# Programmable slide drying hot plate

## Who needs it
Small labs that coat glass slides and silicon wafers. They dry and bake the coating on open hot plates, where draughts, dust and unattended heat spoil work.

## What it must do
- Take one 200 mm wafer (SEMI M1, 0.725 mm thick) or at least 14 slides of 76 x 26 mm (ISO 8037), loaded with tweezers.
- Run ramps and holds between 60 and 250 °C, set at the plate without a PC.
- Heat from 25 to 250 °C within 10 minutes; hold within ±1 °C.
- Support the wafer flat within 0.1 mm.
- Have a cover that lets the coating be watched. It opens with one hand at 20 N or less, stays where it is let go, and takes a 30 N push at its edge when open.

## Where it stands
- On a bench or in a fume hood, in still air with some solvent vapour; wiped with isopropanol.
- At most 370 mm wide, and 520 mm deep with the cover open; the cover moves freely under a shelf 550 mm above the bench.
- At most 15 kg, so one person can carry it.
- 220 V, 10 A outlet, detachable IEC 60320 lead; RS-232 on a 9-pin D-sub for the lab's logger.

## Safety and service
- IEC 61010-1 and 61010-2-010. No single fault may overheat it; earth path 0.1 ohm at most.
- Handle, controls and housing at most 55 °C during a bake.
- 200 ml spilled on the plate must not reach heater or electrics.
- Heater and sensors can be changed with hand tools.

## Business
- 300 a year, middle price: cost matters, but not above safety.
- We are an instrument maker with ordinary metalworking, plastics, finishing and assembly, and regional suppliers of castings, mouldings, electronics, glass and rubber.

## Design

## What the brief comes down to

A plate at 250 °C has to sit within a hand's breadth of a touch panel and a housing at 55 °C. I rate the hot pieces at 300 °C, so that normal bakes stay clear of a thermal cut-out at 330 °C.

The cases that size things:
- **Heating:** 225 K in 600 s.
- **Spill:** 200 ml off the plate's edge.
- **Cover:** its own weight when nearly shut, and 30 N at its edge when open.
- **Fault:** the heater's switch stuck on.

## Main choices

| Question | Option | Result |
|---|---|---|
| Electrics | Beside the head | 370 − 300 = 70 mm is left; the screen alone is 68 wide |
| | In front | 133 mm is left; it fits and runs cooler, but the hand loads across the box |
| | **Below** | Chosen; the plate's top ends up 208 mm above the bench |
| Plate | Round, 220 mm | Two rows of six slides and one behind them; a 14th would lie over the tweezers' notch |
| | **Square, 220 mm** | Two rows of eight: 16 |
| Heater | Silicone mat | Good to about 230 °C, too low |
| | **Etched foil in mica** | Chosen; needs a clamp over its whole face |
| Cover | Lifted off | A hot 270 mm square needs a place on the bench |
| | Hinged at the left | Swings out to about 400 mm overall width |
| | **Hinged behind** | 462 mm deep when open |

## The plate and its heater

The platen is 12 mm of aluminium 6061. With the backing plate and heater it stores about 2.2 kJ/K (1.64 kg aluminium, 0.94 kg steel, 0.11 kg mica). Heating takes 2.2 × 225 = 495 kJ. With 1,140 W, less about 100 W of mean loss, that is 8 minutes. At 25 mm thick it would take nearly 14 minutes and add 1.7 kg, which breaks the mass limit too. At 8 mm the 10.2 mm blind holes would break through the top.

The 203.2 mm heater reaches past the wafer's edge. Nine M4 screws on disc springs press a 3 mm backing plate on it: 9 × 190 N = 1.7 kN. The springs follow as the mica settles.

A 200 mm wafer rests against two pins that centre it. A notch 1.5 deep reaches 8 mm under its front edge for the tweezers.

Hot, the platen grows 220 × 23.6e-6 × 275 = 1.4 mm. Its four mounts therefore slide in radial slots: 0.6 mm of movement, 1.25 mm available each way.

## Keeping the heat out of the base

Fibre board of 20 mm alone passes about 0.07 × 0.073 m² × 200 K / 0.02 m = 51 W. Into about 0.1 m² of housing top that means some 50 K of rise, too much. So the head stands on four posts, 35 mm above the base, with a stainless shield halfway. Slots in the floor, top and rear let air through the base.

A guard stands 14 mm off the tray's walls. Its rim leaves 7 mm open at the top, too narrow for a 12 mm test finger.

Four slotted strips hang from the guard and end 2 to 5 mm off the housing. Without them a finger would reach the tray's floor through the gap above the shield, 12 to 17 mm high, and its walls through the guard's open underside. The slots are 5 mm wide and leave nearly half of each strip open to the air below the guard. Two screws free a strip for the spanner.

## Where a spill goes

A skirt on the platen drops liquid into a welded well. Tubes line the holes for leads and mounts, and stand 6 mm above its floor. It holds (228² − 11,065) × 6 = 0.245 l, and the heater's sheet lies 5 mm above that level.

What lands on the housing could run into its top slots, over the control board. A frame 6 mm high rings them and the leads' hole, 6 mm inside the shield's outline. All 200 ml lying round it would be 200,000 / (284 × 301 − 258 × 92) = 3.2 mm deep.

## A lid that stays put

The lid weighs about 1.23 kg, centred 143 mm from the pivot: 1.73 N m. A gas spring's seals don't suit this heat, so the hinges hold by friction. Disc springs squeeze each arm between bronze bushes: 485 N × 2 faces × 0.25 × 5.15 mm = 1.25 N m a side, 2.5 N m in all. At 370 N they would give 1.9 N m, only a tenth above the lid's moment. Lifting takes (1.73 + 2.5) / 0.256 m = 16.5 N at the knob. The arms seat on stop pins at 105°.

## When something fails

A solid state relay pulses the heater. One full second of power lifts the plate by only 0.5 K, which suits a ±1 °C hold. Such relays can fail conducting, so a second relay on the board lies in series, and its coil is fed through the thermal cut-out. Shell, pan, tray, platen and lid are earthed.

## Materials and processes at 300 a year

Laser, brake and machine tools need no dies or moulds made for one part.

| Pieces | Material | Process and what it asks |
|---|---|---|
| Shell, front and rear panels | Steel DC01, 1.5 mm | Laser, brake, TIG, powder coat; earth points masked |
| Pan, screen retainer | Galvanised DX51D | Laser, brake; holes clear of bends |
| Tray, deck, well, guard, lid, shield, vent frame | Stainless 304, 1 mm | Laser, brake, passivate; welding where joined |
| Liner, backing plate, handle plate, hinge plates, gap strips | Stainless 304 | Laser; flat outlines |
| Spacers, tubes, earth pillar | Stainless 304 | Sawn tube; square ends |
| Posts, mounts, knob | Stainless 303 | Turned; equal lengths where they share a load |
| Hinge and stop pins | Stainless 304 | Turned, then welded |
| Hinge bushes | Phosphor bronze | Turned; square rubbing face |
| Platen | Aluminium 6061-T6 | Milled, ground, hard anodised; pocket masked |
| Heat sink | Aluminium 6063-T6 | Sawn profile, drilled, tapped |
| Bezel; handle block | ABS V0; PEEK | Milled; rounded corners in the bezel's screen seat |
| Insulation, screen gasket | Fibre board; foam | Cut from sheet |
| Lead sleeve | Silicone | Cut from tube |
| Control board | FR4 | Two layers, assembled |

Bought: heater, sensors, 4.3 inch touch screen, 12 V supply, solid state relay, inlet, socket, switch, glass-ceramic pane, warning label, feet and fasteners.

## Order of assembly

1. Weld and coat the housing; fit screen, switch and sockets, and glue on the vent frame.
2. Fit heater, sensors and backing plate to the platen.
3. Lay insulation in the tray, then fit deck with well, guard, platen, posts and shield.
4. Nut the head to the housing from inside and dress its leads.
5. Wire the bottom pan and close the base; screw the gap strips to the guard.
6. Build the lid with its hinges and label, set the hinge nuts for 2.5 N m of friction, seat it on its rim, tighten the brackets.
7. Test earth and insulation, then calibrate.

## Check against the brief

| Target | Verdict |
|---|---|
| 200 mm wafer, 14 slides | Met: wafer, or 16 slides clear of notch and stops |
| 60 to 250 °C, ±1 °C | To be tested |
| Programs set at the plate | Partly met: touch screen on the sloped front; its software is still to be written |
| 10 minutes to 250 °C | To be tested; estimate 8 |
| Flat within 0.1 mm | To be tested; the top is ground |
| Coating can be watched | Partly met: from above, the 210 x 210 window shows the whole wafer with 5 mm to spare all round; 166 x 130 would show only its middle. The pane is tinted, and the view through it isn't proven: try a sample over a coated wafer, or order a clear pane |
| Lid force 20 N | Met: 16.5 N with the hinges set at 2.5 N m |
| Lid stays put | To be tested; 2.5 against 1.73 N m |
| 30 N on the open lid | To be tested; the stop pin reaches 92 MPa if one side takes it all |
| Width 370, depth 520 | Met: 335 and 462 mm |
| Shelf at 550 | Met: the lid's edge passes at 488 mm |
| 15 kg | Met: 13.6 kg |
| 220 V, 10 A, C14 inlet, RS-232 | Met: the heater draws 1,140 / 220 = 5.2 A |
| Touched surfaces 55 °C | To be tested with the gap strips on; knob estimated at 47 °C; the lid's skin may be far hotter, see below |
| Vapour and isopropanol | To be tested; exposed hot parts are mostly stainless, anodised or glass. Ignition isn't ruled out: the buyer must name the solvents, so that their ignition temperatures can be set against the 330 °C cut-out, and the vapour against the relay's contacts |
| 200 ml spill | Capacity met, 245 ml; a fast spill could cross the deck, to be tested; the 6 mm frame keeps what lands on the housing out of the top slots |
| Single fault, earth 0.1 ohm, IEC 61010 | To be tested |
| Heater and sensors changed with hand tools | Met: with the gap strips off, a 7 mm spanner frees four screws through the air gap; their leads are freed in the base |
| Middle price | Not costed |

Open before release:
- At the 300 °C rating the lid's skin may reach 110 °C and its pane 170 °C. A label on the lid's front edge warns of both, but cools neither. I have to ask the buyer whether the lid counts as housing; if so, it needs a cooler outer skin and a second pane.
- The hinge margin hangs on friction: should the bushes' 0.25 fall below 0.17, the lid sinks. The nuts can raise the hold to about 3.1 N m, where the disc springs reach their rated 610 N; lifting then takes 18.9 N. Below 0.14 even that won't hold, and the hinges need larger bushes; friction has to be measured on hot, worn ones.
- The gap strips slow the air between head and housing; the housing's heat has to be tested with them on.
- The fibre board is open in the middle, where the leads pass; the control board's temperature has to be measured in the same test.

design.py (build123d, millimetres) builds the pieces and their assembly, and ends with product, the parts list, where each made piece names the folder of its shop programs. Its other words: bodies: what moves as one, the first standing still; joins: how the copies of a body hold; joints: a tree, each at 0 in the pose drawn; holds_by: the pair that keeps a setting, or hand, or load; stops: copies that meet at the end of a range; order: each copy with the way it comes from, and how far; show: about six seconds of the product at work; in_place: wound, tied or threaded where it sits; carries: the load of its use; yearly: how many are made in a year; spec: the ratings, loads, sizes and flows of such a product; harnesses: wires and cables with their ends, holds and runs, cut to length. Part 1 of 2:

FILE: design.py
"""Programmable covered hot plate, 300 C, for slides and for wafers to 200 mm."""
import math
from build123d import *

# Base; x and y count from the platen's middle
STEEL, THIN = 1.5, 1  # sheet of the base, sheet of the head
PLAY, SHAFT_PLAY, SEAM = 0.2, 0.05, 0.1  # gaps of cut sheet, of turned fits and of a weld
BASE_W, BASE_H, SHOULDER_R, LIP_H, SLOPE, FRONT = 320, 105, 18, 11, 50, -225
REAR = 155
VENT_W, VENT_L, VENT_ANGLE, VENT_PITCH, VENTS, VENT_Y = 3, 30, 75, 30, 9, -52
VENT_FRAME, VENT_FRAME_Y = (258, 92, 6), -25  # within the shield's outline
FOOT_D, FOOT_TIP, FOOT_H, FOOT_X, FOOT_IN = 22, 20, 20, 138, 25
ROCKER_Y, ROCKER_H, ROCKER_RIM, ROCKER_TILT = -165, 37, (31, 25, 2.2), 8
ROCKER_CUT, ROCKER_DEPTH, TAB_L, TAB_PITCH = (28.5, 22), 17, 9, (10, 11)
INLET_AT, INLET_CUT = (120, 50), (27.5, 32)  # IEC 60320 C14 with fuse drawer
DATA_AT, DATA_CUT, DATA_PITCH = (-110, 50), (19, 10.5), 25  # IEC 60807-3 D-sub 9
EARTHS_AT, PAN_EARTHS_AT = [(70, 50), (20, 50), (-30, 50)], [(125, -30), (-90, 115)]  # on the rear panel and the pan
GRILLE_PITCH, GRILLE_SLOTS, OUTLET_H, INTAKE_Y = 12, 15, 82, -140
PAN_SIDE, PAN_END, PAN_PLAY, PAN_SCREW_H, PAN_SCREW_Y = 18, 9, 0.3, 10, (-165, 105)

# Screen, on the sloped face
BEZEL, BEZEL_T, BEZEL_R, BEZEL_EDGE, BEZEL_UP = (170, 98), 10, 9, 6, 58
VIEW, VIEW_BEVEL = (95, 54), 6.5
SCREEN, SCREEN_T, SCREEN_R = (106, 68), 14, 3.5
SCREEN_SEAT, SEAT_DEPTH, FOAM_T, FOAM_SQUEEZED = (107, 69), 3, 3, 2
BEZEL_SCREWS, INSERT_D, INSERT_HOLE = (140, 50), 4, 6

# Electrics on the pan
BOARD, BOARD_T, BOARD_AT, BOARD_SCREWS, PILLAR_H = (120, 100), 1.6, (-65, -10), (110, 90), 10
SUPPLY_AT, SUPPLY_SCREWS, SUPPLY_PITCH = (90, -98), 39, 7.62  # clear of the vents above
SINK_AT, SINK_W, SINK_L, SINK_BASE, SINK_H, SINK_SCREWS = (60, 70), 100, 70, 8, 30, 30
FIN_T, FIN_PITCH, FINS = 2, 7.5, 4
RELAY_SCREWS, RELAY_POLES, RELAY_BASE, RELAY_SEAT = 47.6, (48.6, 25.4), 3, 15

# Air gap
POST_H, POSTS, UPPER_POST_D, LOWER_POST_D = 17, (156, 210), 20, 12
SHIELD_EDGE = 5
SLEEVE_D, SLEEVE_WALL, SLEEVE_OVER = 16, 2, 5
TRAY_GROMMET, SHELL_GROMMET = (20, 15), (25, 19)  # hole, bore: one grips the sleeve, the other lets it in freely

# Head
HEAD, TRAY_H = 270, 46
GUARD, GUARD_H, GUARD_RIM, GUARD_DROP, GUARD_FACE, GUARD_SCREWS = 300, 34, 8, 6, 295, 224
STRIP_DROP, STRIP_EDGE, STRIP_GAP, STRIP_SCREWS = 10, 5, 2, 160  # its screws below the guard's, sheet above them, gap over the housing
STRIP_SLOT, STRIP_PITCH, STRIP_SLOTS = (33, 5), 8, 34
DECK_H, WELL, WELL_H, DAM_H, TUBE_GAP = 32, 230, 23, 6, 0.5
WIRE_TUBE, MOUNT_TUBE = (114.3, 1.6), (16, 1)  # diameter, wall
PLATEN, PLATEN_T, PLATEN_R, PLATEN_EDGE = 220, 12, 3, 0.5
POCKET, POCKET_R, SKIRT_H = 206, 8.5, 5
PLATEN_TAP, PLATEN_DRILL = 9.1, 10.2  # blind M4, 7 of full thread behind the tap's lead
NOTCH_W, NOTCH_L, NOTCH_DEPTH = 16, 18, 1.5
DOWEL_D, DOWEL_L, DOWEL_IN, DOWEL_ANGLE = 3, 8, 6, 30
DOWEL_HOLE = 2.98  # reamed; it still grips an ISO 2338 m6 pin at 300 C
HEATER, HEATER_R, HEATER_T, HEATER_HOLE, BACKING_T, CLAMP_PITCH = 203.2, 6, 1, 7.5, 3, 88
MOUNT_PITCH, MOUNT_SLOT, MOUNT_H, SOLE_D, SOLE_T, SPIGOT_D = 130, (9, 7), 35, 11, 2, 6.5
SPACER_D, SPACER_WALL = 8, 1.5
SENSOR_AT, CUTOUT_AT, BOND_AT, LEADS_AT, TRAY_EARTH_AT = (-13, 0), (-34, 22), (8, -40), (26, 24), (40, 0)
SENSOR_H, CUTOUT_H, BOND_H = 8, 16, 11
FIBRE, FIBRE_T, FIBRE_ROOM = 259, 20, 2
WAFER_D, WAFER_T = 200, 0.725  # SEMI M1

# Lid
LID_H, WINDOW, WINDOW_R = 25, (210, 210), 6  # shows the whole wafer
GLASS, GLASS_T, LINER, WINDOW_STUDS = (230, 230), 3, 254, (130, 130)
LABEL, LABEL_Y = (60, 20, 0.5), -119
TAPE_LAP, TAPE_T, TAPE_SQUEEZED = 7, 2, 1.5
PIVOT, STOP_R, LID_OPENS = (8, 3), 16, 105  # the pivot counts from the tray's rear rim
ARM_L, ARM_H, ARM_T, KNUCKLE_R = 90, 22, 3, 7.5
BRACKET_T, BRACKET_EDGE, BRACKET_TOP, BRACKET_ROOM, SHIM_T = 4, 8, 14, 1.5, 1
PIN_D, PIN_L, PIN_THREAD, STOP_L, JOURNAL_D, JOURNAL_L, COLLAR_D, COLLAR_T = 6, 18.5, 9.5, 9.5, 7, 7.5, 13, 1
BUSH_D, BUSH_IN, FLANGE_T, CHEEK_T, STRAP_X = 9, 1.3, 1, 2, 35
SIDE_PLATE, SIDE_PLATE_AT, PLATE_T = (75, 24), (21, 2), 2  # handle pieces count from the knob's axis
BLOCK, BLOCK_T, BLOCK_NOSE, BLOCK_R = (40, 18), 17, 12, 2
BLOCK_SCREWS, BLOCK_TAP, BLOCK_DRILL = [(10, 0), (22, 0)], 11, 13
KNOB_Y, KNOB_H, KNOB_D, KNOB_L, KNOB_EDGE, STEM_D, STEM_FREE, LOCK_H = -113, 14, 22, 15, 1, 8, 4, 12
STEM_IN, GROOVE_D, GROOVE_W = 14, 6.5, 4.5

# Fasteners, by thread
CLEAR = {3: 3.4, 4: 4.5, 5: 5.5}
WIDE, CORE = 5, 3.3  # M4: hole across bends, tap drill
CLINCH = {4: (5.4, 7.9, 2), 6: (8.7, 11, 4)}  # shank, body, height
WASHER = {3: (3.2, 7, 0.5), 5: (5.3, 10, 1)}
SPRING = {3: (3.1, 6.2, 0.8), 4: (4.1, 7.6, 0.9), 5: (5.1, 9.2, 1.2)}  # split washers, drawn pressed flat and closed
DISCS = {4: (4.2, 8, 1.4), 6: (6.2, 12.5, 2.47)}  # three disc springs in series, 0.4 and 0.53 down (190 and 485 N), drawn as a ring
BROAD = (4.3, 12, 1)  # ISO 7093 M4
PILLAR_D, STUD_FLANGE, LUG_T, TOOTHED_T, BREAK = 4.2, 1, 0.8, 0.5, 0.3

# Levels
BASE_Z = FOOT_H + BASE_H
PAN_Z = FOOT_H + STEEL
SHIELD_Z = BASE_Z + POST_H
TRAY_Z = SHIELD_Z + THIN + POST_H
FLOOR_Z = TRAY_Z + THIN
RIM_Z = TRAY_Z + TRAY_H
PLATEN_Z = FLOOR_Z + MOUNT_H
TOP_Z = PLATEN_Z + PLATEN_T
PLATE_Z = PLATEN_Z - HEATER_T - BACKING_T
WELL_Z = RIM_Z - WELL_H
TUBE_Z = FLOOR_Z + TUBE_GAP
GUARD_Z = RIM_Z - GUARD_DROP - GUARD_H / 2
STRIP_Z = GUARD_Z - STRIP_DROP
CEILING_Z = RIM_Z + LID_H - THIN
GLASS_Z = CEILING_Z - TAPE_SQUEEZED - GLASS_T
LINER_Z = GLASS_Z - TAPE_SQUEEZED - THIN
SCREEN_BACK = SEAT_DEPTH - FOAM_SQUEEZED - SCREEN_T
INNER_W, INNER_H, INNER_R = BASE_W - 2 * STEEL, BASE_H - STEEL, SHOULDER_R - STEEL
DECK = HEAD - 2 * (THIN + PLAY)
GUARD_GAP = (GUARD - HEAD) / 2 - THIN

LOW, HIGH = (Align.CENTER, Align.CENTER, Align.MIN), (Align.CENTER, Align.CENTER, Align.MAX)
STAND, FLIP = (Align.CENTER, Align.MIN), Rot(180, 0, 0)


def grid(x_pitch, y_pitch, across=2, along=2):
    return [(p.position.X, p.position.Y) for p in GridLocations(x_pitch, y_pitch, across, along).local_locations]


def up(points, z=0):
    return [Pos(x, y, z) for x, y in points]


def down(points, z=0):
    return [place * FLIP for place in up(points, z)]


def on_wall(out, along, z, turns=(0,)):
    """Places on the rear wall of a box, or on the walls so many degrees round; their z points outward."""
    return [Rot(0, 0, turn) * Pos(x, out, z) * Rot(-90, 0, 0) for turn in turns for x in along]


def lifted(places, by):
    return [place * Pos(0, 0, by) for place in places]


def behind(places, by):
    return [place * FLIP for place in lifted(places, -by)]


# Where the pieces stand
BASE = Pos(0, 0, FOOT_H)
SLOPED = Pos(0, 0, LIP_H) * Rot(SLOPE, 0, 0)
NOSE = BASE * Pos(0, FRONT, 0)
FASCIA = NOSE * SLOPED * Pos(0, BEZEL_UP, 0)
BACK = BASE * Pos(0, REAR, 0) * Rot(90, 0, 0)
INLET, DATA = (BACK * Pos(*at) * Rot(0, 180, 0) for at in (INLET_AT, DATA_AT))
SWITCH = BASE * Pos(BASE_W / 2, ROCKER_Y, ROCKER_H) * Rot(0, 90, 0)
ROCKER_PIVOT = Pos(0, 0, ROCKER_RIM[2] / 2)
SUPPLY = Pos(*SUPPLY_AT, PAN_Z) * Rot(0, 0, 180)
SINK = Pos(*SINK_AT, PAN_Z) * Rot(0, 0, 90)
RELAY = SINK * Pos(0, 0, SINK_BASE)
PCB = BASE * Pos(*BOARD_AT, PILLAR_H)
TRAY = Pos(0, 0, TRAY_Z)
DECK_TOP, GUARD_TOP, LID_TOP = (Pos(0, 0, RIM_Z + rise) * FLIP for rise in (0, -GUARD_DROP, LID_H))
HANDLE = Plane.YZ.location * Pos(KNOB_Y, RIM_Z + KNOB_H, HEAD / 2)
HINGE = Plane.YZ.location * Pos(HEAD / 2 + PIVOT[0], RIM_Z + PIVOT[1])  # z along the lid's axis
STOP = Rot(0, 0, -LID_OPENS) * Pos(0, STOP_R)
AXLES, STOPS = ([HINGE * at * side * Pos(0, 0, -HEAD / 2 - SHIM_T) for side in (Pos(), FLIP)] for at in (Pos(), STOP))  # z points inward
CHEEK_AT = COLLAR_T + ARM_T + 2 * FLANGE_T
BUSHES = lifted(AXLES, COLLAR_T) + [p * FLIP for p in lifted(AXLES, CHEEK_AT)]
DOWEL_AT = [(side * (WAFER_D + DOWEL_D) / 2 * math.sin(math.radians(DOWEL_ANGLE)),
             (WAFER_D + DOWEL_D) / 2 * math.cos(math.radians(DOWEL_ANGLE))) for side in (-1, 1)]

# Where the fasteners enter
POST_AT, MOUNT_AT, CLAMP_AT = grid(*POSTS), grid(MOUNT_PITCH, MOUNT_PITCH), grid(CLAMP_PITCH, CLAMP_PITCH, 3, 3)
PLATEN_HOLES = CLAMP_AT + MOUNT_AT + [SENSOR_AT, CUTOUT_AT, BOND_AT]
STUD_SPAN = [side + 2 * TAPE_SQUEEZED + SPACER_D for side in GLASS]
STUD_AT = grid(WINDOW_STUDS[0], STUD_SPAN[1]) + grid(STUD_SPAN[0], WINDOW_STUDS[1])
RELAY_AT, SINK_FOOT_AT = grid(RELAY_SCREWS, 0, 2, 1), grid(0, SINK_SCREWS, 1, 2)
POST_FIX, MOUNT_FIX, CLAMP_FIX = down(POST_AT, BASE_Z - STEEL), down(MOUNT_AT, TRAY_Z - PLAY), down(CLAMP_AT, PLATE_Z)
FEET = up([(x, y) for x in (-FOOT_X, FOOT_X) for y in (FRONT + FOOT_IN, REAR - FOOT_IN)], FOOT_H)
PAN_FIX = [Pos(side * BASE_W / 2, y, FOOT_H + PAN_SCREW_H) * Rot(0, side * 90, 0) for side in (-1, 1) for y in PAN_SCREW_Y]
BEZEL_FIX = [FASCIA * p for p in down(grid(*BEZEL_SCREWS))]
BOARD_FIX = [PCB * p for p in up(grid(*BOARD_SCREWS), -PILLAR_H)]
SUPPLY_FIX = [SUPPLY * p for p in down(grid(SUPPLY_SCREWS, 0, 2, 1), -STEEL)]
SINK_FIX = [SINK * p for p in down(SINK_FOOT_AT, -STEEL)]
GUARD_FIX = [p for p in on_wall(HEAD / 2, (-GUARD_SCREWS / 2, GUARD_SCREWS / 2), GUARD_Z, (0, 90, 180, 270))
             if not math.isclose(p.position.Y, GUARD_SCREWS / 2)]
BRACKET_FIX = [p for side in (1, -1) for p in on_wall(HEAD / 2, (0, side * GUARD_SCREWS / 2), GUARD_Z, [side * 90])]
WALL_FIX = GUARD_FIX + BRACKET_FIX
LID_STRAP, GUARD_STRAP = on_wall(HEAD / 2, [-STRAP_X], RIM_Z + LID_H / 2), on_wall(GUARD / 2, [STRAP_X], GUARD_Z)
STRIPS, STRIP_FIX = (on_wall(GUARD / 2, along, STRIP_Z, (0, 90, 180, 270)) for along in ([0], (-STRIP_SCREWS / 2, STRIP_SCREWS / 2)))
HANDLE_FIX = [HANDLE * p for p in down(BLOCK_SCREWS, -THIN)]
EARTHS = [BACK * p for p in up(EARTHS_AT, STEEL)]
PAN_EARTHS, TRAY_EARTH = up(PAN_EARTHS_AT, FOOT_H), Pos(*TRAY_EARTH_AT, FLOOR_Z)
BOND = Pos(*BOND_AT, PLATEN_Z - TOOTHED_T) * FLIP
PAN_NUTS = behind(PAN_FIX, 2 * STEEL + PAN_PLAY)
DECK_NUTS = behind(WALL_FIX, 2 * THIN + PLAY)
GUARD_NUTS = behind(GUARD_STRAP + STRIP_FIX, THIN)
EARTH_NUTS = lifted([*EARTHS[:2], EARTHS[2] * Pos(0, 0, LUG_T), TRAY_EARTH], STUD_FLANGE + LUG_T) + lifted(PAN_EARTHS, STEEL + LUG_T)
EARTH_SCREWS = lifted(LID_STRAP + GUARD_STRAP, LUG_T)
WALL_TIES = [Pos(INNER_W / 2, y, 75) * Rot(0, -90, 0) * Rot(0, 0, 90) for y in (40, -100)]
SHELL_TIES = WALL_TIES + down([(55, 0), (-55, 0), (45, -110), (-45, -110), (50, 75), (-30, 75)], FOOT_H + INNER_H)
PAN_TIES = up([(-15, 125), (-5, -105)], PAN_Z)


def either_side(inner, t, at=Pos()):
    """Left and right place of a hinge piece t thick, whose inner face is so far outside the head's wall."""
    return [HINGE * at * Pos(0, 0, x) for x in (-HEAD / 2 - inner - t, HEAD / 2 + inner)]


def punches(places, d, piece):
    """Holes through one wall at places of the product, for the piece that stands at `piece`."""
    with BuildPart(mode=Mode.PRIVATE) as pins:
        with Locations([piece.inverse() * place for place in places]):
            Cylinder(d / 2, 4 * STEEL)
    return pins.part


def folded(width, depth, t, sides, ends, last=None):
    """A floor with four walls bent up at a radius of t; sides and ends are (length, height)."""
    with BuildPart(mode=Mode.PRIVATE) as box:
        Box(width - 4 * t, depth - 4 * t, t, align=LOW)
        for turn, (out, span, (length, height)) in enumerate(zip((width, depth) * 2, (depth, width) * 2, (sides, ends, sides, last or ends))):
            section, centre = Plane.XZ.rotated((0, 0, 90 * turn)), out / 2 - 2 * t
            with BuildSketch(section), Locations((centre, 2 * t)):
                Circle(2 * t)
                Circle(t, mode=Mode.SUBTRACT)
                Rectangle(2 * t, 2 * t, align=(Align.MIN, Align.MAX), mode=Mode.INTERSECT)
            extrude(amount=min(length, span - 4 * t) / 2, both=True)
            with BuildSketch(section), Locations((centre + t, 2 * t)):
                Rectangle(t, height - 2 * t, align=Align.MIN)
            extrude(amount=length / 2, both=True)
    return box.part


def lapped_box(size, height, last=None):
    """End walls of the full width cover the edges of the side walls."""
    return folded(size, size, THIN, (size - 2 * (THIN + PLAY), height), (size, height), (last or size, height))


def bent(middle_line, t, width, plane=Plane.XZ):
    """A strip bent at a radius of t."""
    with BuildPart(mode=Mode.PRIVATE) as strip:
        with BuildSketch(plane):
            with BuildLine():
                FilletPolyline(*middle_line, radius=1.5 * t)
            trace(line_width=t)
        extrude(amount=width / 2, both=True)
    return strip.part


def mirrored(half):
    return [(-x, y) for x, y in reversed(half)] + half


def arch(inset):
    """The shell's section, so far inside its skin."""
    with BuildSketch(mode=Mode.PRIVATE) as section:
        Rectangle(BASE_W - 2 * inset, BASE_H - inset, align=STAND)
        fillet(section.vertices().group_by(Axis.Y)[-1], SHOULDER_R - inset)
    return section.sketch


def tube(bore, d, length, align=LOW):
    with BuildPart() as ring:
        Cylinder(d / 2, length, align=align)
        Hole(bore / 2)
    return ring.part


def spacer(length):
    return tube(SPACER_D - 2 * SPACER_WALL, SPACER_D, length)


# Base
def make_shell():
    with BuildPart() as room:
        with BuildSketch(Plane.XZ.offset(-REAR)):
            add(arch(STEEL))
        extrude(amount=REAR - FRONT)
        split(bisect_by=Plane(Pos(0, FRONT, 0) * SLOPED), keep=Keep.BOTTOM)
    with BuildPart() as shell:
        thicken([f for f in room.faces() if abs(f.normal_at().Y) < 0.01 and f.normal_at().Z > -0.5], STEEL)
        with BuildSketch(Plane.XY.offset(INNER_H)):
            with Locations((0, VENT_Y)), GridLocations(VENT_PITCH, 0, VENTS, 1):
                SlotOverall(VENT_L, VENT_W, rotation=VENT_ANGLE)
            with Locations(POST_AT):
                Circle(CLEAR[5] / 2)
            Circle(SHELL_GROMMET[0] / 2)
        extrude(amount=STEEL, mode=Mode.SUBTRACT)
        with Locations(BASE.inverse() * SWITCH):
            Box(*ROCKER_CUT, 4 * STEEL, mode=Mode.SUBTRACT)
        add(punches(PAN_FIX, WIDE, BASE), mode=Mode.SUBTRACT)
    return shell.part


def make_front_panel():
    sine, cosine = math.sin(math.radians(SLOPE)), math.cos(math.radians(SLOPE))
    width, length, r = INNER_W - 2 * SEAM, (INNER_H - SEAM - LIP_H) / sine, INNER_R - SEAM
    mitre = STEEL / 2 * math.tan(math.radians(90 - SLOPE) / 2)
    knee = Vector(STEEL / 2, LIP_H - mitre)
    with BuildPart() as panel:
        add(bent([(STEEL / 2, 0), knee, knee + Vector(cosine, sine) * (length - mitre)], STEEL, width, Plane.YZ))
        with BuildSketch(Plane(SLOPED)):  # the corners follow the shell's shoulders
            with Locations((width / 2 - r, length - r / sine)):
                Rectangle(2 * r, 2 * r, align=Align.MIN)
                Ellipse(r, r / sine, mode=Mode.SUBTRACT)
            mirror(about=Plane.YZ)
            with Locations((0, BEZEL_UP)):
                RectangleRounded(SCREEN_SEAT[0] + 1, SCREEN_SEAT[1] + 1, SCREEN_R)
                with GridLocations(*BEZEL_SCREWS, 2, 2):
                    Circle(CLEAR[3] / 2)
        extrude(amount=-STEEL, mode=Mode.SUBTRACT)
    return panel.part


def make_rear_panel():
    with BuildPart() as panel:
        with BuildSketch():
            add(arch(STEEL + SEAM))
            with Locations(INLET_AT):
                RectangleRounded(*INLET_CUT, 1, mode=Mode.SUBTRACT)
            with Locations(DATA_AT):
                RectangleRounded(*DATA_CUT, 2, mode=Mode.SUBTRACT)
                with GridLocations(DATA_PITCH, 0, 2, 1):
                    Circle(1.6, mode=Mode.SUBTRACT)
            with Locations((0, OUTLET_H)), GridLocations(GRILLE_PITCH, 0, GRILLE_SLOTS, 1):
                SlotOverall(VENT_L, VENT_W, rotation=90, mode=Mode.SUBTRACT)
        extrude(amount=STEEL)
    return panel.part


def make_bottom_pan():
    width, depth = INNER_W - 2 * PAN_PLAY, REAR - FRONT - 3 * STEEL
    with BuildPart() as pan:
        add(Pos(0, (FRONT + REAR) / 2) * folded(width, depth, STEEL, (depth - 20, PAN_SIDE), (width - 20, PAN_END)))
        for places, d in ((FEET, CLINCH[6][0]), (PAN_NUTS, CLINCH[4][0]), (BOARD_FIX, PILLAR_D),
                          (SUPPLY_FIX, CLEAR[3]), (SINK_FIX, CLEAR[4]), (PAN_EARTHS, 4)):
            add(punches(places, d, BASE), mode=Mode.SUBTRACT)
        with BuildSketch(), Locations((0, INTAKE_Y)), GridLocations(GRILLE_PITCH, 0, GRILLE_SLOTS, 1):
            SlotOverall(VENT_L, VENT_W, rotation=90)
        extrude(amount=STEEL, mode=Mode.SUBTRACT)
    return pan.part


def make_bezel():
    with BuildPart() as bezel:
        with BuildSketch():
            RectangleRounded(*BEZEL, BEZEL_R)
            Rectangle(*VIEW, mode=Mode.SUBTRACT)
        extrude(amount=BEZEL_T)
        chamfer(bezel.faces().sort_by(Axis.Z)[-1].outer_wire().edges(), BEZEL_EDGE)
        chamfer(bezel.faces().sort_by(Axis.Z)[-1].inner_wires()[0].edges(), VIEW_BEVEL)
        with BuildSketch():
            RectangleRounded(*SCREEN_SEAT, SCREEN_R)
        extrude(amount=SEAT_DEPTH, mode=Mode.SUBTRACT)
        with GridLocations(*BEZEL_SCREWS, 2, 2):
            Cylinder(INSERT_D / 2, INSERT_HOLE, align=LOW, mode=Mode.SUBTRACT)
    return bezel.part


def make_screen_gasket():
    with BuildPart() as gasket:
        with BuildSketch():
            RectangleRounded(*SCREEN, SCREEN_R)
            RectangleRounded(VIEW[0] + 2, VIEW[1] + 2, 1, mode=Mode.SUBTRACT)
        extrude(amount=FOAM_T)
    return gasket.part


def make_screen_retainer():
    leg, crown = SCREEN[0] / 2 + 3, SCREEN_BACK + STEEL / 2
    with BuildPart() as retainer:
        add(bent(mirrored([(leg, crown), (leg, -STEEL / 2), (BEZEL_SCREWS[0] / 2 + 8, -STEEL / 2)]), STEEL, SCREEN[1]))
        with BuildSketch():
            RectangleRounded(50, 30, 4)
            with GridLocations(*BEZEL_SCREWS, 2, 2):
                SlotOverall(CLEAR[3] + 1.5, CLEAR[3])
        extrude(amount=SCREEN_BACK, mode=Mode.SUBTRACT)
    return retainer.part


def sink_profile():
    with BuildSketch(mode=Mode.PRIVATE) as profile:
        Rectangle(SINK_W, SINK_BASE, align=STAND)
        with Locations(mirrored([((SINK_W - FIN_T) / 2 - k * FIN_PITCH, 0) for k in range(FINS)])):
            Rectangle(FIN_T, SINK_H, align=STAND)
    return profile.sketch


def make_heat_sink():
    with BuildPart() as sink:
        with BuildSketch(Plane.YZ):
            add(sink_profile())
        extrude(amount=SINK_L / 2, both=True)
        with Locations(RELAY_AT + SINK_FOOT_AT):
            Hole(4 / 2)
    return sink.part


def make_control_board():
    with BuildPart() as board:
        Box(*BOARD, BOARD_T, align=LOW)
        with GridLocations(*BOARD_SCREWS, 2, 2):
            Hole(3.2 / 2)
    return board.part


# Air gap
def post(d, bore):
    with BuildPart() as pillar:
        Cylinder(d / 2, POST_H, align=LOW)
        chamfer(pillar.edges().filter_by(GeomType.CIRCLE), BREAK)
        Hole(bore / 2)
    return pillar.part


def make_upper_post():
    return post(UPPER_POST_D, CLEAR[5])


def make_lower_post():
    """Tapped M5: run onto its stud by hand, it keeps upper post and shield on the head."""
    return post(LOWER_POST_D, 5)


def make_heat_shield():
    with BuildPart() as shield:
        add(bent(mirrored([(HEAD / 2 - SHIELD_EDGE, THIN / 2), (HEAD / 2, THIN / 2 + SHIELD_EDGE)]), THIN, HEAD))
        fillet(shield.edges().filter_by(lambda e: abs(e.length - THIN) < 0.01).group_by(Axis.Z)[-1], 2)
        Hole(SLEEVE_D / 2 + 2)
        with Locations(POST_AT):
            Hole(CLEAR[5] / 2)
    return shield.part


def make_lead_sleeve():
    return tube(SLEEVE_D - 2 * SLEEVE_WALL, SLEEVE_D, TRAY_Z - BASE_Z + 2 * SLEEVE_OVER)


def make_vent_frame():
    """Glued all round with silicone, it keeps a spill from the top slots and the leads' hole."""
    width, depth, height = VENT_FRAME
    with BuildPart() as frame:
        with BuildSketch():
            RectangleRounded(width, depth, 2 * THIN)
            RectangleRounded(width - 2 * THIN, depth - 2 * THIN, THIN, mode=Mode.SUBTRACT)
        extrude(amount=height)
    return frame.part


# Head
def make_tray():
    with BuildPart() as tray:
        add(lapped_box(HEAD, TRAY_H))
        with BuildSketch():
            Circle(TRAY_GROMMET[0] / 2)
            with Locations(POST_AT):
                Circle(5 / 2)
            with PolarLocations(MOUNT_PITCH / math.sqrt(2), 4, 45):  # the mounts slide outward as the platen grows
                SlotOverall(*MOUNT_SLOT)
        extrude(amount=THIN, mode=Mode.SUBTRACT)
        add(punches(WALL_FIX, WIDE, TRAY), mode=Mode.SUBTRACT)
    return tray.part


def make_deck():
    wall = (DECK - 4 * THIN, DECK_H)
    with BuildPart() as deck:
        add(folded(DECK, DECK, THIN, wall, wall))
        with BuildSketch():
            Rectangle(WELL + 2 * SEAM, WELL + 2 * SEAM)
        extrude(amount=THIN, mode=Mode.SUBTRACT)
        add(punches(DECK_NUTS, CLINCH[4][0], DECK_TOP), mode=Mode.SUBTRACT)
    return deck.part


def make_drip_well():
    """Welded into the deck, it shuts in the insulation and holds 0.24 l of what runs off the platen."""
    with BuildPart() as well:
        add(lapped_box(WELL, WELL_H))  # its corners are TIG welded tight; they are drawn as folded
        Hole(WIRE_TUBE[0] / 2 + SEAM)
        with Locations(MOUNT_AT):
            Hole(MOUNT_TUBE[0] / 2 + SEAM)
    return well.part


def dam(d, wall):
    """Lines a hole through the insulation and stands above the well's floor; it ends short of the tray, to pass no heat."""
    return tube(d - 2 * wall, d, WELL_Z + THIN + DAM_H - TUBE_Z)


def make_wire_tube():
    return dam(*WIRE_TUBE)


def make_mount_tube():
    return dam(*MOUNT_TUBE)


def make_guard():
    with BuildPart() as guard:
        add(folded(GUARD, GUARD, THIN, (GUARD_FACE, GUARD_H), (GUARD_FACE, GUARD_H)))
        fillet(guard.edges().group_by(Axis.Z)[-1].group_by(SortBy.LENGTH)[0], 2)
        with BuildSketch():
            RectangleRounded(GUARD - 2 * GUARD_RIM, GUARD - 2 * GUARD_RIM, 2)
        extrude(amount=THIN, mode=Mode.SUBTRACT)
        add(punches(lifted(WALL_FIX, GUARD_GAP), WIDE, GUARD_TOP), mode=Mode.SUBTRACT)
        add(punches(GUARD_NUTS, CLINCH[4][0], GUARD_TOP), mode=Mode.SUBTRACT)
    return guard.part


def make_guard_spacer():
    return spacer(GUARD_GAP)


def make_bracket_spacer():
    return spacer(GUARD_GAP - SHIM_T - BRACKET_T)


def make_gap_strip():
    """Keeps fingers from the tray; y points down from its screws, and z = 0 lies on the guard."""
    drop = STRIP_Z - BASE_Z - STRIP_GAP
    with BuildPart() as strip:
        with BuildSketch():
            with Locations((0, -STRIP_EDGE)):
                Rectangle(GUARD - 2 * PLAY, STRIP_EDGE + drop, align=STAND)
            with GridLocations(STRIP_SCREWS, 0, 2, 1):
                Circle(WIDE / 2, mode=Mode.SUBTRACT)
            with Locations((0, drop - 3 - STRIP_SLOT[0] / 2)), GridLocations(STRIP_PITCH, 0, STRIP_SLOTS, 1):
                SlotOverall(*STRIP_SLOT, rotation=90, mode=Mode.SUBTRACT)
        extrude(amount=THIN)
    return strip.part


def make_platen_mount():
    """The screw clamps the spigot, which is longer than the tray is thick: the sole is free to slide."""
    with BuildPart() as mount:
        Cylinder(SPACER_D / 2, MOUNT_H, align=LOW)
        Cylinder(SOLE_D / 2, SOLE_T, align=LOW)
        Cylinder(SPIGOT_D / 2, THIN + PLAY, align=HIGH)
        Hole(CLEAR[4] / 2)
    return mount.part


def make_earth_pillar():
    """Its sprung screw presses the lug on it, and it on a toothed washer in the platen's bare pocket."""
    return spacer(BOND_H)


def blind_m4(points, tap, drill):
    with BuildPart(mode=Mode.PRIVATE) as holes, Locations(points):
        Cylinder(4 / 2, tap, align=LOW)
        Cylinder(CORE / 2, drill, align=LOW)
    return holes.part


def make_platen():  # its top takes a SEMI M1 wafer of 200 mm
    """z = 0 is the heater's seat; the skirt round it is the drip edge."""
    with BuildPart() as platen:
        with BuildSketch(Plane.XY.offset(-SKIRT_H)):
            RectangleRounded(PLATEN, PLATEN, PLATEN_R)
        extrude(amount=SKIRT_H + PLATEN_T)
        chamfer(platen.edges().filter_by(Plane.XY), PLATEN_EDGE)
        with BuildSketch():
            RectangleRounded(POCKET, POCKET, POCKET_R)
        extrude(amount=-SKIRT_H, mode=Mode.SUBTRACT)
        add(blind_m4(PLATEN_HOLES, PLATEN_TAP, PLATEN_DRILL), mode=Mode.SUBTRACT)
        with BuildSketch(Plane.XY.offset(PLATEN_T)), Locations((0, -PLATEN / 2)):  # tweezers get under the wafer here
            SlotOverall(2 * NOTCH_L, NOTCH_W, rotation=90)
        extrude(amount=-NOTCH_DEPTH, mode=Mode.SUBTRACT)
        with Locations(up(DOWEL_AT, PLATEN_T)):  # two stops centre it
            Hole(DOWEL_HOLE / 2, DOWEL_IN + 1)
    return platen.part


def heater_layer(t, screw_hole):
    """The outline that heater and backing plate share."""
    with BuildPart(mode=Mode.PRIVATE) as layer:
        with BuildSketch():
            RectangleRounded(HEATER, HEATER, HEATER_R)
            for points, d in ((CLAMP_AT, screw_hole), (MOUNT_AT + [SENSOR_AT, BOND_AT], 12), ([CUTOUT_AT], 20)):
                with Locations(points):
                    Circle(d / 2, mode=Mode.SUBTRACT)
        extrude(amount=t)
    return layer.part


def make_backing_plate():
    """Nine sprung screws press it on the heater with 1.7 kN, and follow as the mica settles."""
    with BuildPart() as plate:
        add(heater_layer(BACKING_T, WIDE))
        with BuildSketch(), Locations(LEADS_AT):
            RectangleRounded(28, 18, 4)
        extrude(amount=BACKING_T, mode=Mode.SUBTRACT)
    return plate.part


def make_floor_insulation():
    with BuildPart() as board:
        with BuildSketch():
            RectangleRounded(FIBRE, FIBRE, PLATEN_R)
            Circle(WIRE_TUBE[0] / 2 + FIBRE_ROOM, mode=Mode.SUBTRACT)
            with Locations(MOUNT_AT):
                Circle(MOUNT_TUBE[0] / 2 + FIBRE_ROOM, mode=Mode.SUBTRACT)
        extrude(amount=FIBRE_T)
    return board.part


# Lid
def make_lid():  # its corners are TIG welded shut; they are drawn as folded
    with BuildPart() as lid:
        add(lapped_box(HEAD, LID_H, DECK - 2 * ARM_T))  # the hinge arms pass the ends of the rear wall
        with BuildSketch():
            RectangleRounded(*WINDOW, WINDOW_R)
        extrude(amount=THIN, mode=Mode.SUBTRACT)
        add(punches(LID_STRAP, CLINCH[4][0], LID_TOP), mode=Mode.SUBTRACT)
        add(punches(HANDLE_FIX, CLEAR[4], LID_TOP), mode=Mode.SUBTRACT)
    return lid.part


def make_hinge_arm():
    """About the pivot; the notch above it seats on the stop pin."""
    with BuildPart() as arm:
        with BuildSketch() as outline:
            with Locations((-PIN_D / 4, 0.5 - PIVOT[1])):
                Rectangle(ARM_L, ARM_H, align=(Align.MAX, Align.MIN))
            Circle(KNUCKLE_R)
            fillet(outline.vertices().sort_by_distance((-ARM_L / 20, KNUCKLE_R / 2))[:2], 3)
            Circle((BUSH_D + PLAY) / 2, mode=Mode.SUBTRACT)
            with Locations((PLAY / 2, STOP_R)):
                Circle((PIN_D + PLAY) / 2, mode=Mode.SUBTRACT)
        extrude(amount=ARM_T)
    return arm.part


def make_hinge_bracket():
    """About the pivot; it rises inside the guard and reaches back over its rim."""
    front, level = -HEAD / 2 - PIVOT[0], GUARD_Z - RIM_Z - PIVOT[1]
    neck, throat = front + GUARD / 2 - GUARD_RIM - BRACKET_ROOM, BRACKET_ROOM - GUARD_DROP - PIVOT[1]
    nose, sole, tail = front - BRACKET_EDGE, level - BRACKET_EDGE, STOP.position.X + BRACKET_EDGE - 1
    with BuildPart() as bracket:
        with BuildSketch() as outline:
            Polygon((nose, sole), (neck, sole), (neck, throat), (tail, throat), (tail, BRACKET_TOP),
                    (front + GUARD_SCREWS / 2, BRACKET_TOP), (nose, level + BRACKET_EDGE), align=None)
            fillet(outline.vertices(), 3)
            with Locations(STOP):
                Circle(BRACKET_EDGE)
            with Locations(STOP, (0, 0)):
                Circle((PIN_D + SEAM) / 2, mode=Mode.SUBTRACT)
            with Locations((front, level), (front + GUARD_SCREWS / 2, level)):
                Circle(CLEAR[5] / 2, mode=Mode.SUBTRACT)  # room to set the lid on its rim
        extrude(amount=BRACKET_T)
    return bracket.part


def make_bracket_shim():
    with BuildPart() as shim:
        with BuildSketch():
            SlotCenterToCenter(GUARD_SCREWS / 2, 2 * BRACKET_EDGE)
            with GridLocations(GUARD_SCREWS / 2, 0, 2, 1):
                Circle(CLEAR[5] / 2, mode=Mode.SUBTRACT)
        extrude(amount=SHIM_T)
    return shim.part


def collared_pin(length):
    """z = 0 is the inner face of the bracket."""
    with BuildPart(mode=Mode.PRIVATE) as pin:
        with Locations((0, 0, -BRACKET_T)):
            Cylinder(PIN_D / 2, BRACKET_T + length, align=LOW)
        chamfer(pin.edges().filter_by(GeomType.CIRCLE), 2 * BREAK)
        Cylinder(COLLAR_D / 2, COLLAR_T, align=LOW)
    return pin.part


def make_stop_pin():
    return collared_pin(STOP_L)


def make_hinge_pin():
    """Its M6 nut and disc springs squeeze the arm between two bushes: 1.25 N m a side, which holds the lid at any angle."""
    with BuildPart() as pin:
        add(collared_pin(PIN_L))
        Cylinder((JOURNAL_D - SHAFT_PLAY) / 2, JOURNAL_L, align=LOW)
    return pin.part


def make_hinge_bush():
    with BuildPart() as bush:
        Cylinder(COLLAR_D / 2, FLANGE_T, align=LOW)
        Cylinder(BUSH_D / 2, FLANGE_T + BUSH_IN, align=LOW)
        Hole(JOURNAL_D / 2)
    return bush.part


def make_hinge_cheek():
    """The stop pin keeps it from turning, so that the lid can't work the nut loose."""
    with BuildPart() as cheek:
        with BuildSketch():
            SlotCenterPoint((0, STOP_R / 2), (0, STOP_R), COLLAR_D)
            Circle((JOURNAL_D + PLAY) / 2, mode=Mode.SUBTRACT)
            with Locations((0, STOP_R)):
                SlotCenterToCenter(2 * PLAY, PIN_D + SEAM, rotation=90, mode=Mode.SUBTRACT)
        extrude(amount=CHEEK_T)
    return cheek.part


def make_window_spacer():
    """Sets the squeeze of the pane's tape, and holds it sideways."""
    return spacer(GLASS_T + 2 * TAPE_SQUEEZED)


def make_lid_liner():
    with BuildPart() as liner:
        with BuildSketch():
            RectangleRounded(LINER, LINER, WINDOW_R)
            RectangleRounded(*WINDOW, WINDOW_R, mode=Mode.SUBTRACT)
            with Locations(STUD_AT):
                Circle(4 / 2, mode=Mode.SUBTRACT)
        extrude(amount=THIN)
    return liner.part


def make_handle_plate():
    with BuildPart() as plate:
        with BuildSketch(), Locations(SIDE_PLATE_AT):
            RectangleRounded(*SIDE_PLATE, BLOCK_R)
        extrude(amount=PLATE_T)
        with Locations(BLOCK_SCREWS):
            Hole(CLEAR[4] / 2)
    return plate.part


def make_handle_block():
    with BuildPart() as block:
        with BuildSketch(), Locations((BLOCK[0] / 2 - BLOCK_NOSE, 0)):
            RectangleRounded(*BLOCK, BLOCK_R)
        extrude(amount=BLOCK_T)
        Hole(STEM_D / 2)
        add(blind_m4(BLOCK_SCREWS, BLOCK_TAP, BLOCK_DRILL), mode=Mode.SUBTRACT)
        with Locations(Pos(0, 0, LOCK_H) * Rot(0, -90, 0)):
            Cylinder(4 / 2, BLOCK_NOSE, align=LOW, mode=Mode.SUBTRACT)
    return block.part


def make_knob():
    """z = 0 is the mouth of the handle block."""
    with BuildPart() as knob:
        with Locations((0, 0, STEM_FREE)):
            Cylinder(KNOB_D / 2, KNOB_L, align=LOW)
            chamfer(knob.edges().filter_by(GeomType.CIRCLE), KNOB_EDGE)
            Cylinder((STEM_D - SHAFT_PLAY) / 2, STEM_FREE + STEM_IN, align=HIGH)
        chamfer(knob.edges().sort_by(Axis.Z)[0], KNOB_EDGE / 2)
        with BuildSketch(Plane.XZ), Locations((GROOVE_D / 2, LOCK_H - BLOCK_T)):
            Rectangle(STEM_D, GROOVE_W, align=(Align.MIN, Align.CENTER))
        revolve(mode=Mode.SUBTRACT)
    return knob.part


# Standard parts
def make_button_screw(d, length):
    head_d, head_h, rounding, key = {3: (5.7, 1.65, 1.4, 2), 4: (7.6, 2.2, 1.9, 2.5)}[d]
    with BuildPart() as screw:
        Cylinder(head_d / 2, head_h, align=LOW)
        fillet(screw.edges().sort_by(Axis.Z)[-1], rounding)
        Cylinder(d / 2, length, align=HIGH)
        with BuildSketch(Plane.XY.offset(head_h)):
            RegularPolygon(key / 2, 6, major_radius=False)
        extrude(amount=-0.6 * head_h, mode=Mode.SUBTRACT)
    return screw.part


def make_set_screw():
    with BuildPart() as screw:
        Cylinder(4 / 2, 8, align=HIGH)
        with BuildSketch():
            RegularPolygon(1, 6, major_radius=False)
        extrude(amount=-2.5, mode=Mode.SUBTRACT)
    return screw.part


def make_hexagon(flats, height, d, tapped=0, stud=0):
    """Nut, bolt or screw-in probe: tapped from the top, with a stud below."""
    with BuildPart() as body:
        with BuildSketch():
            RegularPolygon(flats / 2, 6, major_radius=False)
        extrude(amount=height)
        if stud:
            Cylinder(d / 2, stud, align=HIGH)
        if tapped:
            with Locations((0, 0, height)):
                Hole(d / 2, tapped)
    return body.part


def make_clinch_nut(d):
    shank, body, height = CLINCH[d]
    with BuildPart() as nut:
        Cylinder(body / 2, height, align=LOW)
        Cylinder(shank / 2, 0.9, align=HIGH)
        Hole(d / 2)
    return nut.part


def make_stud(d, length, flange_d, flange_t=STUD_FLANGE):
    with BuildPart() as stud:
        Cylinder(flange_d / 2, flange_t, align=LOW)
        Cylinder(d / 2, length, align=LOW)
    return stud.part


# Bought units: their outsides only, each in one material
def make_foot():
    with BuildPart() as foot:
        Cone(FOOT_TIP / 2, FOOT_D / 2, FOOT_H, align=HIGH)
        fillet(foot.edges().sort_by(Axis.Z)[0], 2)
        Cylinder(FOOT_D / 2 - 1, STEEL, align=HIGH, mode=Mode.SUBTRACT)
    return foot.part


def make_grommet(hole, bore, panel):
    with BuildPart() as grommet:
        Cylinder(hole / 2, panel, align=HIGH)
        with Locations((0, 0, 1), (0, 0, -panel - 1)):
            Cylinder(hole / 2 + 2.5, 2)
        Hole(bore / 2)
    return grommet.part


def make_switch_housing():
    length, width = ROCKER_CUT
    with BuildPart() as housing:
        Box(*ROCKER_RIM, align=LOW)
        chamfer(housing.edges().group_by(Axis.Z)[-1], 0.5)
        Box(length - 0.3, width - 0.3, ROCKER_DEPTH, align=HIGH)
        with BuildSketch(Plane.XZ):  # snap wedges
            with Locations((length / 2, 0)):
                Polygon((-0.2, -0.8), (-0.2, -11), (0.6, -3), (0.1, -0.8), align=None)
            mirror(about=Plane.YZ)
        extrude(amount=5, both=True)
        Box(length - 2.3, width - 1.7, 11.2, mode=Mode.SUBTRACT)
        with Locations(ROCKER_PIVOT):
            Cylinder(0.65, width - 0.8, rotation=(90, 0, 0), mode=Mode.SUBTRACT)
        with Locations((TAB_PITCH[0] / 2, 0, -ROCKER_DEPTH)), GridLocations(*TAB_PITCH, 2, 2):
            Box(0.8, 6.3, TAB_L, align=HIGH)
    return housing.part


def make_switch_rocker():
    r = ROCKER_CUT[0] / 2 - 1.3
    with BuildPart() as rocker:
        with BuildSketch(Plane.XZ):
            Circle(r)
            Polygon((0, 1.4), (-r, 3.2), (-r, -2), (r, -2), (r, 3.2), align=None, mode=Mode.INTERSECT)
        extrude(amount=ROCKER_CUT[1] / 2 - 1, both=True)
        Cylinder(0.6, ROCKER_CUT[1] - 0.9, rotation=(90, 0, 0))
    with BuildPart() as tipped:
        add(ROCKER_PIVOT * Rot(0, -ROCKER_TILT, 0) * rocker.part)
    return tipped.part


def make_mains_inlet():  # IEC 60320 C14
    with BuildPart() as inlet:
        Box(31, 36, 3, align=LOW)
        Box(INLET_CUT[0] - 0.4, INLET_CUT[1] - 0.4, 24, align=HIGH)
        fillet(inlet.edges().filter_by(Axis.Z), 2)
        with BuildSketch(Plane.XY.offset(3)):
            Polygon(*mirrored([(12.3, -3.3), (12.3, 8.3), (7.3, 13.3)]), align=None)
        extrude(amount=-16.5, mode=Mode.SUBTRACT)
        with Locations((-7, 3), (7, 3), (0, 7)):  # pins and their tabs
            with Locations((0, 0, -14)):
                Box(2, 4, 15.5, align=LOW)
            with Locations((0, 0, -24)):
                Box(0.8, 6.3, 8, align=HIGH)
        with BuildSketch(Plane.XZ):  # snaps
            with Locations((INLET_CUT[0] / 2, -STEEL)):
                Polygon((-0.5, -0.1), (-0.5, -7), (1, -0.1), align=None)
            mirror(about=Plane.YZ)
        extrude(amount=4, both=True)
        with BuildSketch(Plane.XY.offset(3)), Locations((0, -10.2)):  # fuse drawer
            Rectangle(24, 8)
            Rectangle(23, 7, mode=Mode.SUBTRACT)
        extrude(amount=-1.5, mode=Mode.SUBTRACT)
    return inlet.part


def make_data_socket():  # IEC 60807-3 D-sub 9
    with BuildPart() as socket:
        with BuildSketch() as nose:
            Trapezoid(16.8, 7.9, 80, rotation=180)
            fillet(nose.vertices(), 2.5)
        extrude(amount=6)
        Box(30.8, 12.5, 4, align=HIGH)
        Box(16, 7, 9, align=HIGH)
        with GridLocations(DATA_PITCH, 0, 2, 1):
            Hole(2.85 / 2)
        with Locations([(2.77 * (k / 2 - 2), 1.42 * (-1) ** k, 6) for k in range(9)]):
            Hole(0.55, 5)
    return socket.part


def make_touch_screen():
    with BuildPart() as screen:
        with BuildSketch():
            RectangleRounded(*SCREEN, SCREEN_R)
        extrude(amount=SCREEN_T)
        Box(12.5, 5.9, 5, align=LOW, mode=Mode.SUBTRACT)  # JST XH socket
    return screen.part


def make_power_supply():
    # its clear terminal cover is left off
    with BuildPart() as supply:
        Box(62.5, 51, 28, align=LOW)
        with Locations((24.25, 0, 15)):
            Box(14, 51, 13, align=LOW, mode=Mode.SUBTRACT)
            with GridLocations(0, SUPPLY_PITCH, 1, 5):  # L, N, earth, minus, plus
                Cylinder(2.7, 2.5, align=LOW)
            with GridLocations(0, SUPPLY_PITCH, 1, 6):
                Box(14, 1, 8, align=LOW)
        with Locations((-7, 0, 28)), GridLocations(8, 8, 4, 4):
            Hole(2.5, 1)
        with GridLocations(SUPPLY_SCREWS, 0, 2, 1):
            Cylinder(3 / 2, 3, align=LOW, mode=Mode.SUBTRACT)
    return supply.part


def make_solid_state_relay():
    with BuildPart() as relay:
        Box(60, 45, 23, align=LOW)
        with Locations(up(RELAY_AT, RELAY_BASE)):
            Box(13, 10, 20, align=LOW, mode=Mode.SUBTRACT)
            Hole(CLEAR[4] / 2)
        with Locations(up(grid(*RELAY_POLES), RELAY_SEAT)):
            Box(13, 11, 10, align=LOW, mode=Mode.SUBTRACT)
            Cylinder(3.5, 2.8, align=LOW)
    return relay.part


def make_tie_mount():
    with BuildPart() as mount:
        Box(19, 19, 1, align=LOW)
        Box(9, 6, 4, align=LOW)
        with Locations((0, 0, 1)):
            Box(4.5, 6, 1.8, align=LOW, mode=Mode.SUBTRACT)
    return mount.part


def make_heater():
    with BuildPart() as heater:
        add(heater_layer(HEATER_T, HEATER_HOLE))
        with Locations(LEADS_AT):  # cemented lead bulge
            Box(22, 12, 4, align=HIGH)
    return heater.part


def make_thermal_cutout():
    with BuildPart() as cutout:
        Cylinder(8, CUTOUT_H, align=LOW)
        Cylinder(4 / 2, 6, align=HIGH)
    return cutout.part


def make_window():
    with BuildPart() as pane:
        Box(*GLASS, GLASS_T, align=LOW)
    return pane.part


def make_window_gasket():  # tape folded round the pane's edge
    with BuildPart() as tape:
        Box(*[side + 2 * TAPE_T for side in (*GLASS, GLASS_T)])
        Box(*GLASS, GLASS_T, mode=Mode.SUBTRACT)
        Box(*[side - 2 * TAPE_LAP for side in GLASS], GLASS_T + 2 * TAPE_T, mode=Mode.SUBTRACT)
    return tape.part


def make_wafer():
    with BuildPart() as wafer:
        with BuildSketch():
            Circle(WAFER_D / 2)
            with Locations((0, -WAFER_D / 2)):
                RegularPolygon(1, 4, mode=Mode.SUBTRACT)
        extrude(amount=WAFER_T)
    return wafer.part


if __name__ == "__main__":
    m3x4, m3x6 = (make_button_screw(3, length) for length in (4, 6))
    m4x8, m4x10, m4x12, m4x20 = (make_button_screw(4, length) for length in (8, 10, 12, 20))
    m4x45, nut5, nut6 = make_hexagon(7, 2.8, 4, stud=45), make_hexagon(8, 4.7, 5, 4.7), make_hexagon(10, 6, 6, 6)
    washer, clinch = {d: tube(*WASHER[d]) for d in WASHER}, {d: make_clinch_nut(d) for d in CLINCH}
    nut3, nut4, jack = make_hexagon(5.5, 2.4, 3, 2.4), make_hexagon(7, 3.2, 4, 3.2), make_hexagon(4.75, 4.5, 2.85, 3.5, 5.5)
    stud3, stud4, insert = make_stud(3, 12, 4.5), make_stud(4, 12, 5.5), tube(3, INSERT_D, 4, HIGH)
    foot, foot_stud, tie_mount = make_foot(), make_stud(6, 10 + STEEL, FOOT_D - 2, STEEL), make_tie_mount()
    lower_post, upper_post, window_spacer = make_lower_post(), make_upper_post(), make_window_spacer()
    guard_spacer, bracket_spacer, platen_mount, mount_tube = make_guard_spacer(), make_bracket_spacer(), make_platen_mount(), make_mount_tube()
    spring, discs = ({d: tube(*sizes[d]) for d in sizes} for sizes in (SPRING, DISCS))
    broad, toothed, dowel = tube(*BROAD), tube(4.3, 8, TOOTHED_T), Cylinder(DOWEL_D / 2, DOWEL_L, align=LOW)
    arm, bracket, shim, cheek = make_hinge_arm(), make_hinge_bracket(), make_bracket_shim(), make_hinge_cheek()
    pin, stop_pin, bush, gap_strip = make_hinge_pin(), make_stop_pin(), make_hinge_bush(), make_gap_strip()
    assembly = Compound(children=[
        BASE * make_shell(),  # Shell-1
        NOSE * make_front_panel(),  # Front panel-1
        BACK * make_rear_panel(),  # Rear panel-1
        *[p * stud4 for p in EARTHS],  # Earth stud
        *[p * toothed for p in EARTH_NUTS + EARTH_SCREWS + down([BOND_AT], PLATEN_Z)],  # Lock washer
        *[p * nut4 for p in lifted(EARTH_NUTS, TOOTHED_T)],  # Earth nut
        *[p * m4x8 for p in lifted(EARTH_SCREWS, TOOTHED_T)],  # Earth screw
        FASCIA * make_bezel(),  # Bezel-1
        *[p * insert for p in BEZEL_FIX],  # Bezel insert
        FASCIA * Pos(0, 0, SEAT_DEPTH - FOAM_T) * make_screen_gasket(),  # Screen gasket-1
        FASCIA * Pos(0, 0, SCREEN_BACK) * make_touch_screen(),  # Touch screen-1
        FASCIA * Pos(0, 0, -STEEL) * make_screen_retainer(),  # Screen retainer-1
        *[p * m3x6 for p in lifted(BEZEL_FIX, 2 * STEEL)],  # Bezel screw
        SWITCH * make_switch_housing(),  # Power switch-1
        SWITCH * ROCKER_PIVOT * Rot(0, 2 * ROCKER_TILT, 0) * ROCKER_PIVOT.inverse() * make_switch_rocker(),  # Switch rocker-1
        INLET * make_mains_inlet(),  # Mains inlet-1
        DATA * Pos(0, 0, -STEEL) * make_data_socket(),  # Data socket-1
        *[DATA * p * jack for p in up(grid(DATA_PITCH, 0, 2, 1))],  # Jack screw
        *[p * tie_mount for p in SHELL_TIES + PAN_TIES],  # Tie mount

        BASE * make_bottom_pan(),  # Bottom pan-1
        *[p * clinch[4] for p in PAN_NUTS],  # Pan nut
        *[p * m4x8 for p in PAN_FIX],  # Pan screw
        *[p * clinch[6] for p in lifted(FEET, STEEL)],  # Foot nut
        *[p * foot for p in FEET],  # Foot
        *[p * foot_stud for p in lifted(FEET, -STEEL)],  # Foot stud
        *[p * make_stud(4, 12, 4) for p in PAN_EARTHS],  # Pan earth stud
        *[p * tube(3, PILLAR_D, PILLAR_H) for p in BOARD_FIX],  # Board pillar
        PCB * make_control_board(),  # Control board-1
        *[p * m3x6 for p in lifted(BOARD_FIX, PILLAR_H + BOARD_T)],  # Board screw
        SUPPLY * make_power_supply(),  # Power supply-1
        *[p * washer[3] for p in SUPPLY_FIX],  # Supply washer
        *[p * m3x4 for p in lifted(SUPPLY_FIX, WASHER[3][2])],  # Supply screw
        SINK * make_heat_sink(),  # Heat sink-1
        *[p * m4x8 for p in SINK_FIX],  # Sink screw
        RELAY * make_solid_state_relay(),  # Solid state relay-1
        *[RELAY * p * m4x10 for p in up(RELAY_AT, RELAY_BASE)],  # Relay screw

        *[p * lower_post for p in up(POST_AT, BASE_Z)],  # Lower post
        Pos(0, 0, SHIELD_Z) * make_heat_shield(),  # Heat shield-1
        *[p * upper_post for p in up(POST_AT, SHIELD_Z + THIN)],  # Upper post
        *[p * washer[5] for p in POST_FIX],  # Post washer
        *[p * spring[5] for p in lifted(POST_FIX, WASHER[5][2])],  # Post spring washer
        *[p * nut5 for p in lifted(POST_FIX, WASHER[5][2] + SPRING[5][2])],  # Post nut
        Pos(0, 0, BASE_Z) * make_grommet(*SHELL_GROMMET, STEEL),  # Shell grommet-1
        Pos(0, 0, FLOOR_Z) * make_grommet(*TRAY_GROMMET, THIN),  # Tray grommet-1
        Pos(0, 0, BASE_Z - SLEEVE_OVER) * make_lead_sleeve(),  # Lead sleeve-1
        Pos(0, VENT_FRAME_Y, BASE_Z) * make_vent_frame(),  # Vent frame-1

        TRAY * make_tray(),  # Tray-1
        TRAY_EARTH * stud4,  # Tray earth stud-1
        *[p * make_stud(5, 50, 5) for p in down(POST_AT, FLOOR_Z)],  # Post stud
        Pos(0, 0, FLOOR_Z) * make_floor_insulation(),  # Floor insulation-1
        Pos(0, 0, PLATEN_Z) * make_platen(),  # Platen-1
        *[p * dowel for p in up(DOWEL_AT, TOP_Z - DOWEL_IN)],  # Wafer stop
        Pos(0, 0, PLATEN_Z - HEATER_T) * make_heater(),  # Heater-1
        Pos(0, 0, PLATE_Z) * make_backing_plate(),  # Backing plate-1
        *[p * discs[4] for p in CLAMP_FIX],  # Backing spring washer
        *[p * m4x12 for p in lifted(CLAMP_FIX, DISCS[4][2])],  # Backing screw
        Pos(*SENSOR_AT, PLATEN_Z) * FLIP * make_hexagon(7, SENSOR_H, 4, stud=6),  # Thermocouple-1
        Pos(*CUTOUT_AT, PLATEN_Z) * FLIP * make_thermal_cutout(),  # Thermal cutout-1
        BOND * make_earth_pillar(),  # Earth pillar-1
        BOND * Pos(0, 0, BOND_H + LUG_T) * discs[4],  # Pillar spring washer-1
        BOND * Pos(0, 0, BOND_H + LUG_T + DISCS[4][2]) * m4x20,  # Pillar screw-1
        *[p * platen_mount for p in up(MOUNT_AT, FLOOR_Z)],  # Platen mount
        *[p * broad for p in MOUNT_FIX],  # Platen washer
        *[p * discs[4] for p in lifted(MOUNT_FIX, BROAD[2])],  # Platen spring washer
        *[p * m4x45 for p in lifted(MOUNT_FIX, BROAD[2] + DISCS[4][2])],  # Platen screw
        DECK_TOP * make_deck(),  # Deck-1
        *[p * clinch[4] for p in DECK_NUTS],  # Deck nut
        Pos(0, 0, WELL_Z) * make_drip_well(),  # Drip well-1
        Pos(0, 0, TUBE_Z) * make_wire_tube(),  # Wire tube-1
        *[p * mount_tube for p in up(MOUNT_AT, TUBE_Z)],  # Mount tube
        GUARD_TOP * make_guard(),  # Guard-1
        *[p * guard_spacer for p in GUARD_FIX],  # Guard spacer
        *[p * m4x20 for p in lifted(WALL_FIX, GUARD_GAP + THIN)],  # Guard screw
        *[p * gap_strip for p in STRIPS],  # Gap strip
        *[p * m4x8 for p in lifted(STRIP_FIX, THIN)],  # Strip screw

        *[p * clinch[4] for p in GUARD_NUTS],  # Guard nut
        Pos(0, 0, TOP_Z) * make_wafer(),  # Wafer-1

        *[p * shim for side in (1, -1) for p in on_wall(HEAD / 2, [side * GUARD_SCREWS / 4], GUARD_Z, [side * 90])],  # Bracket shim
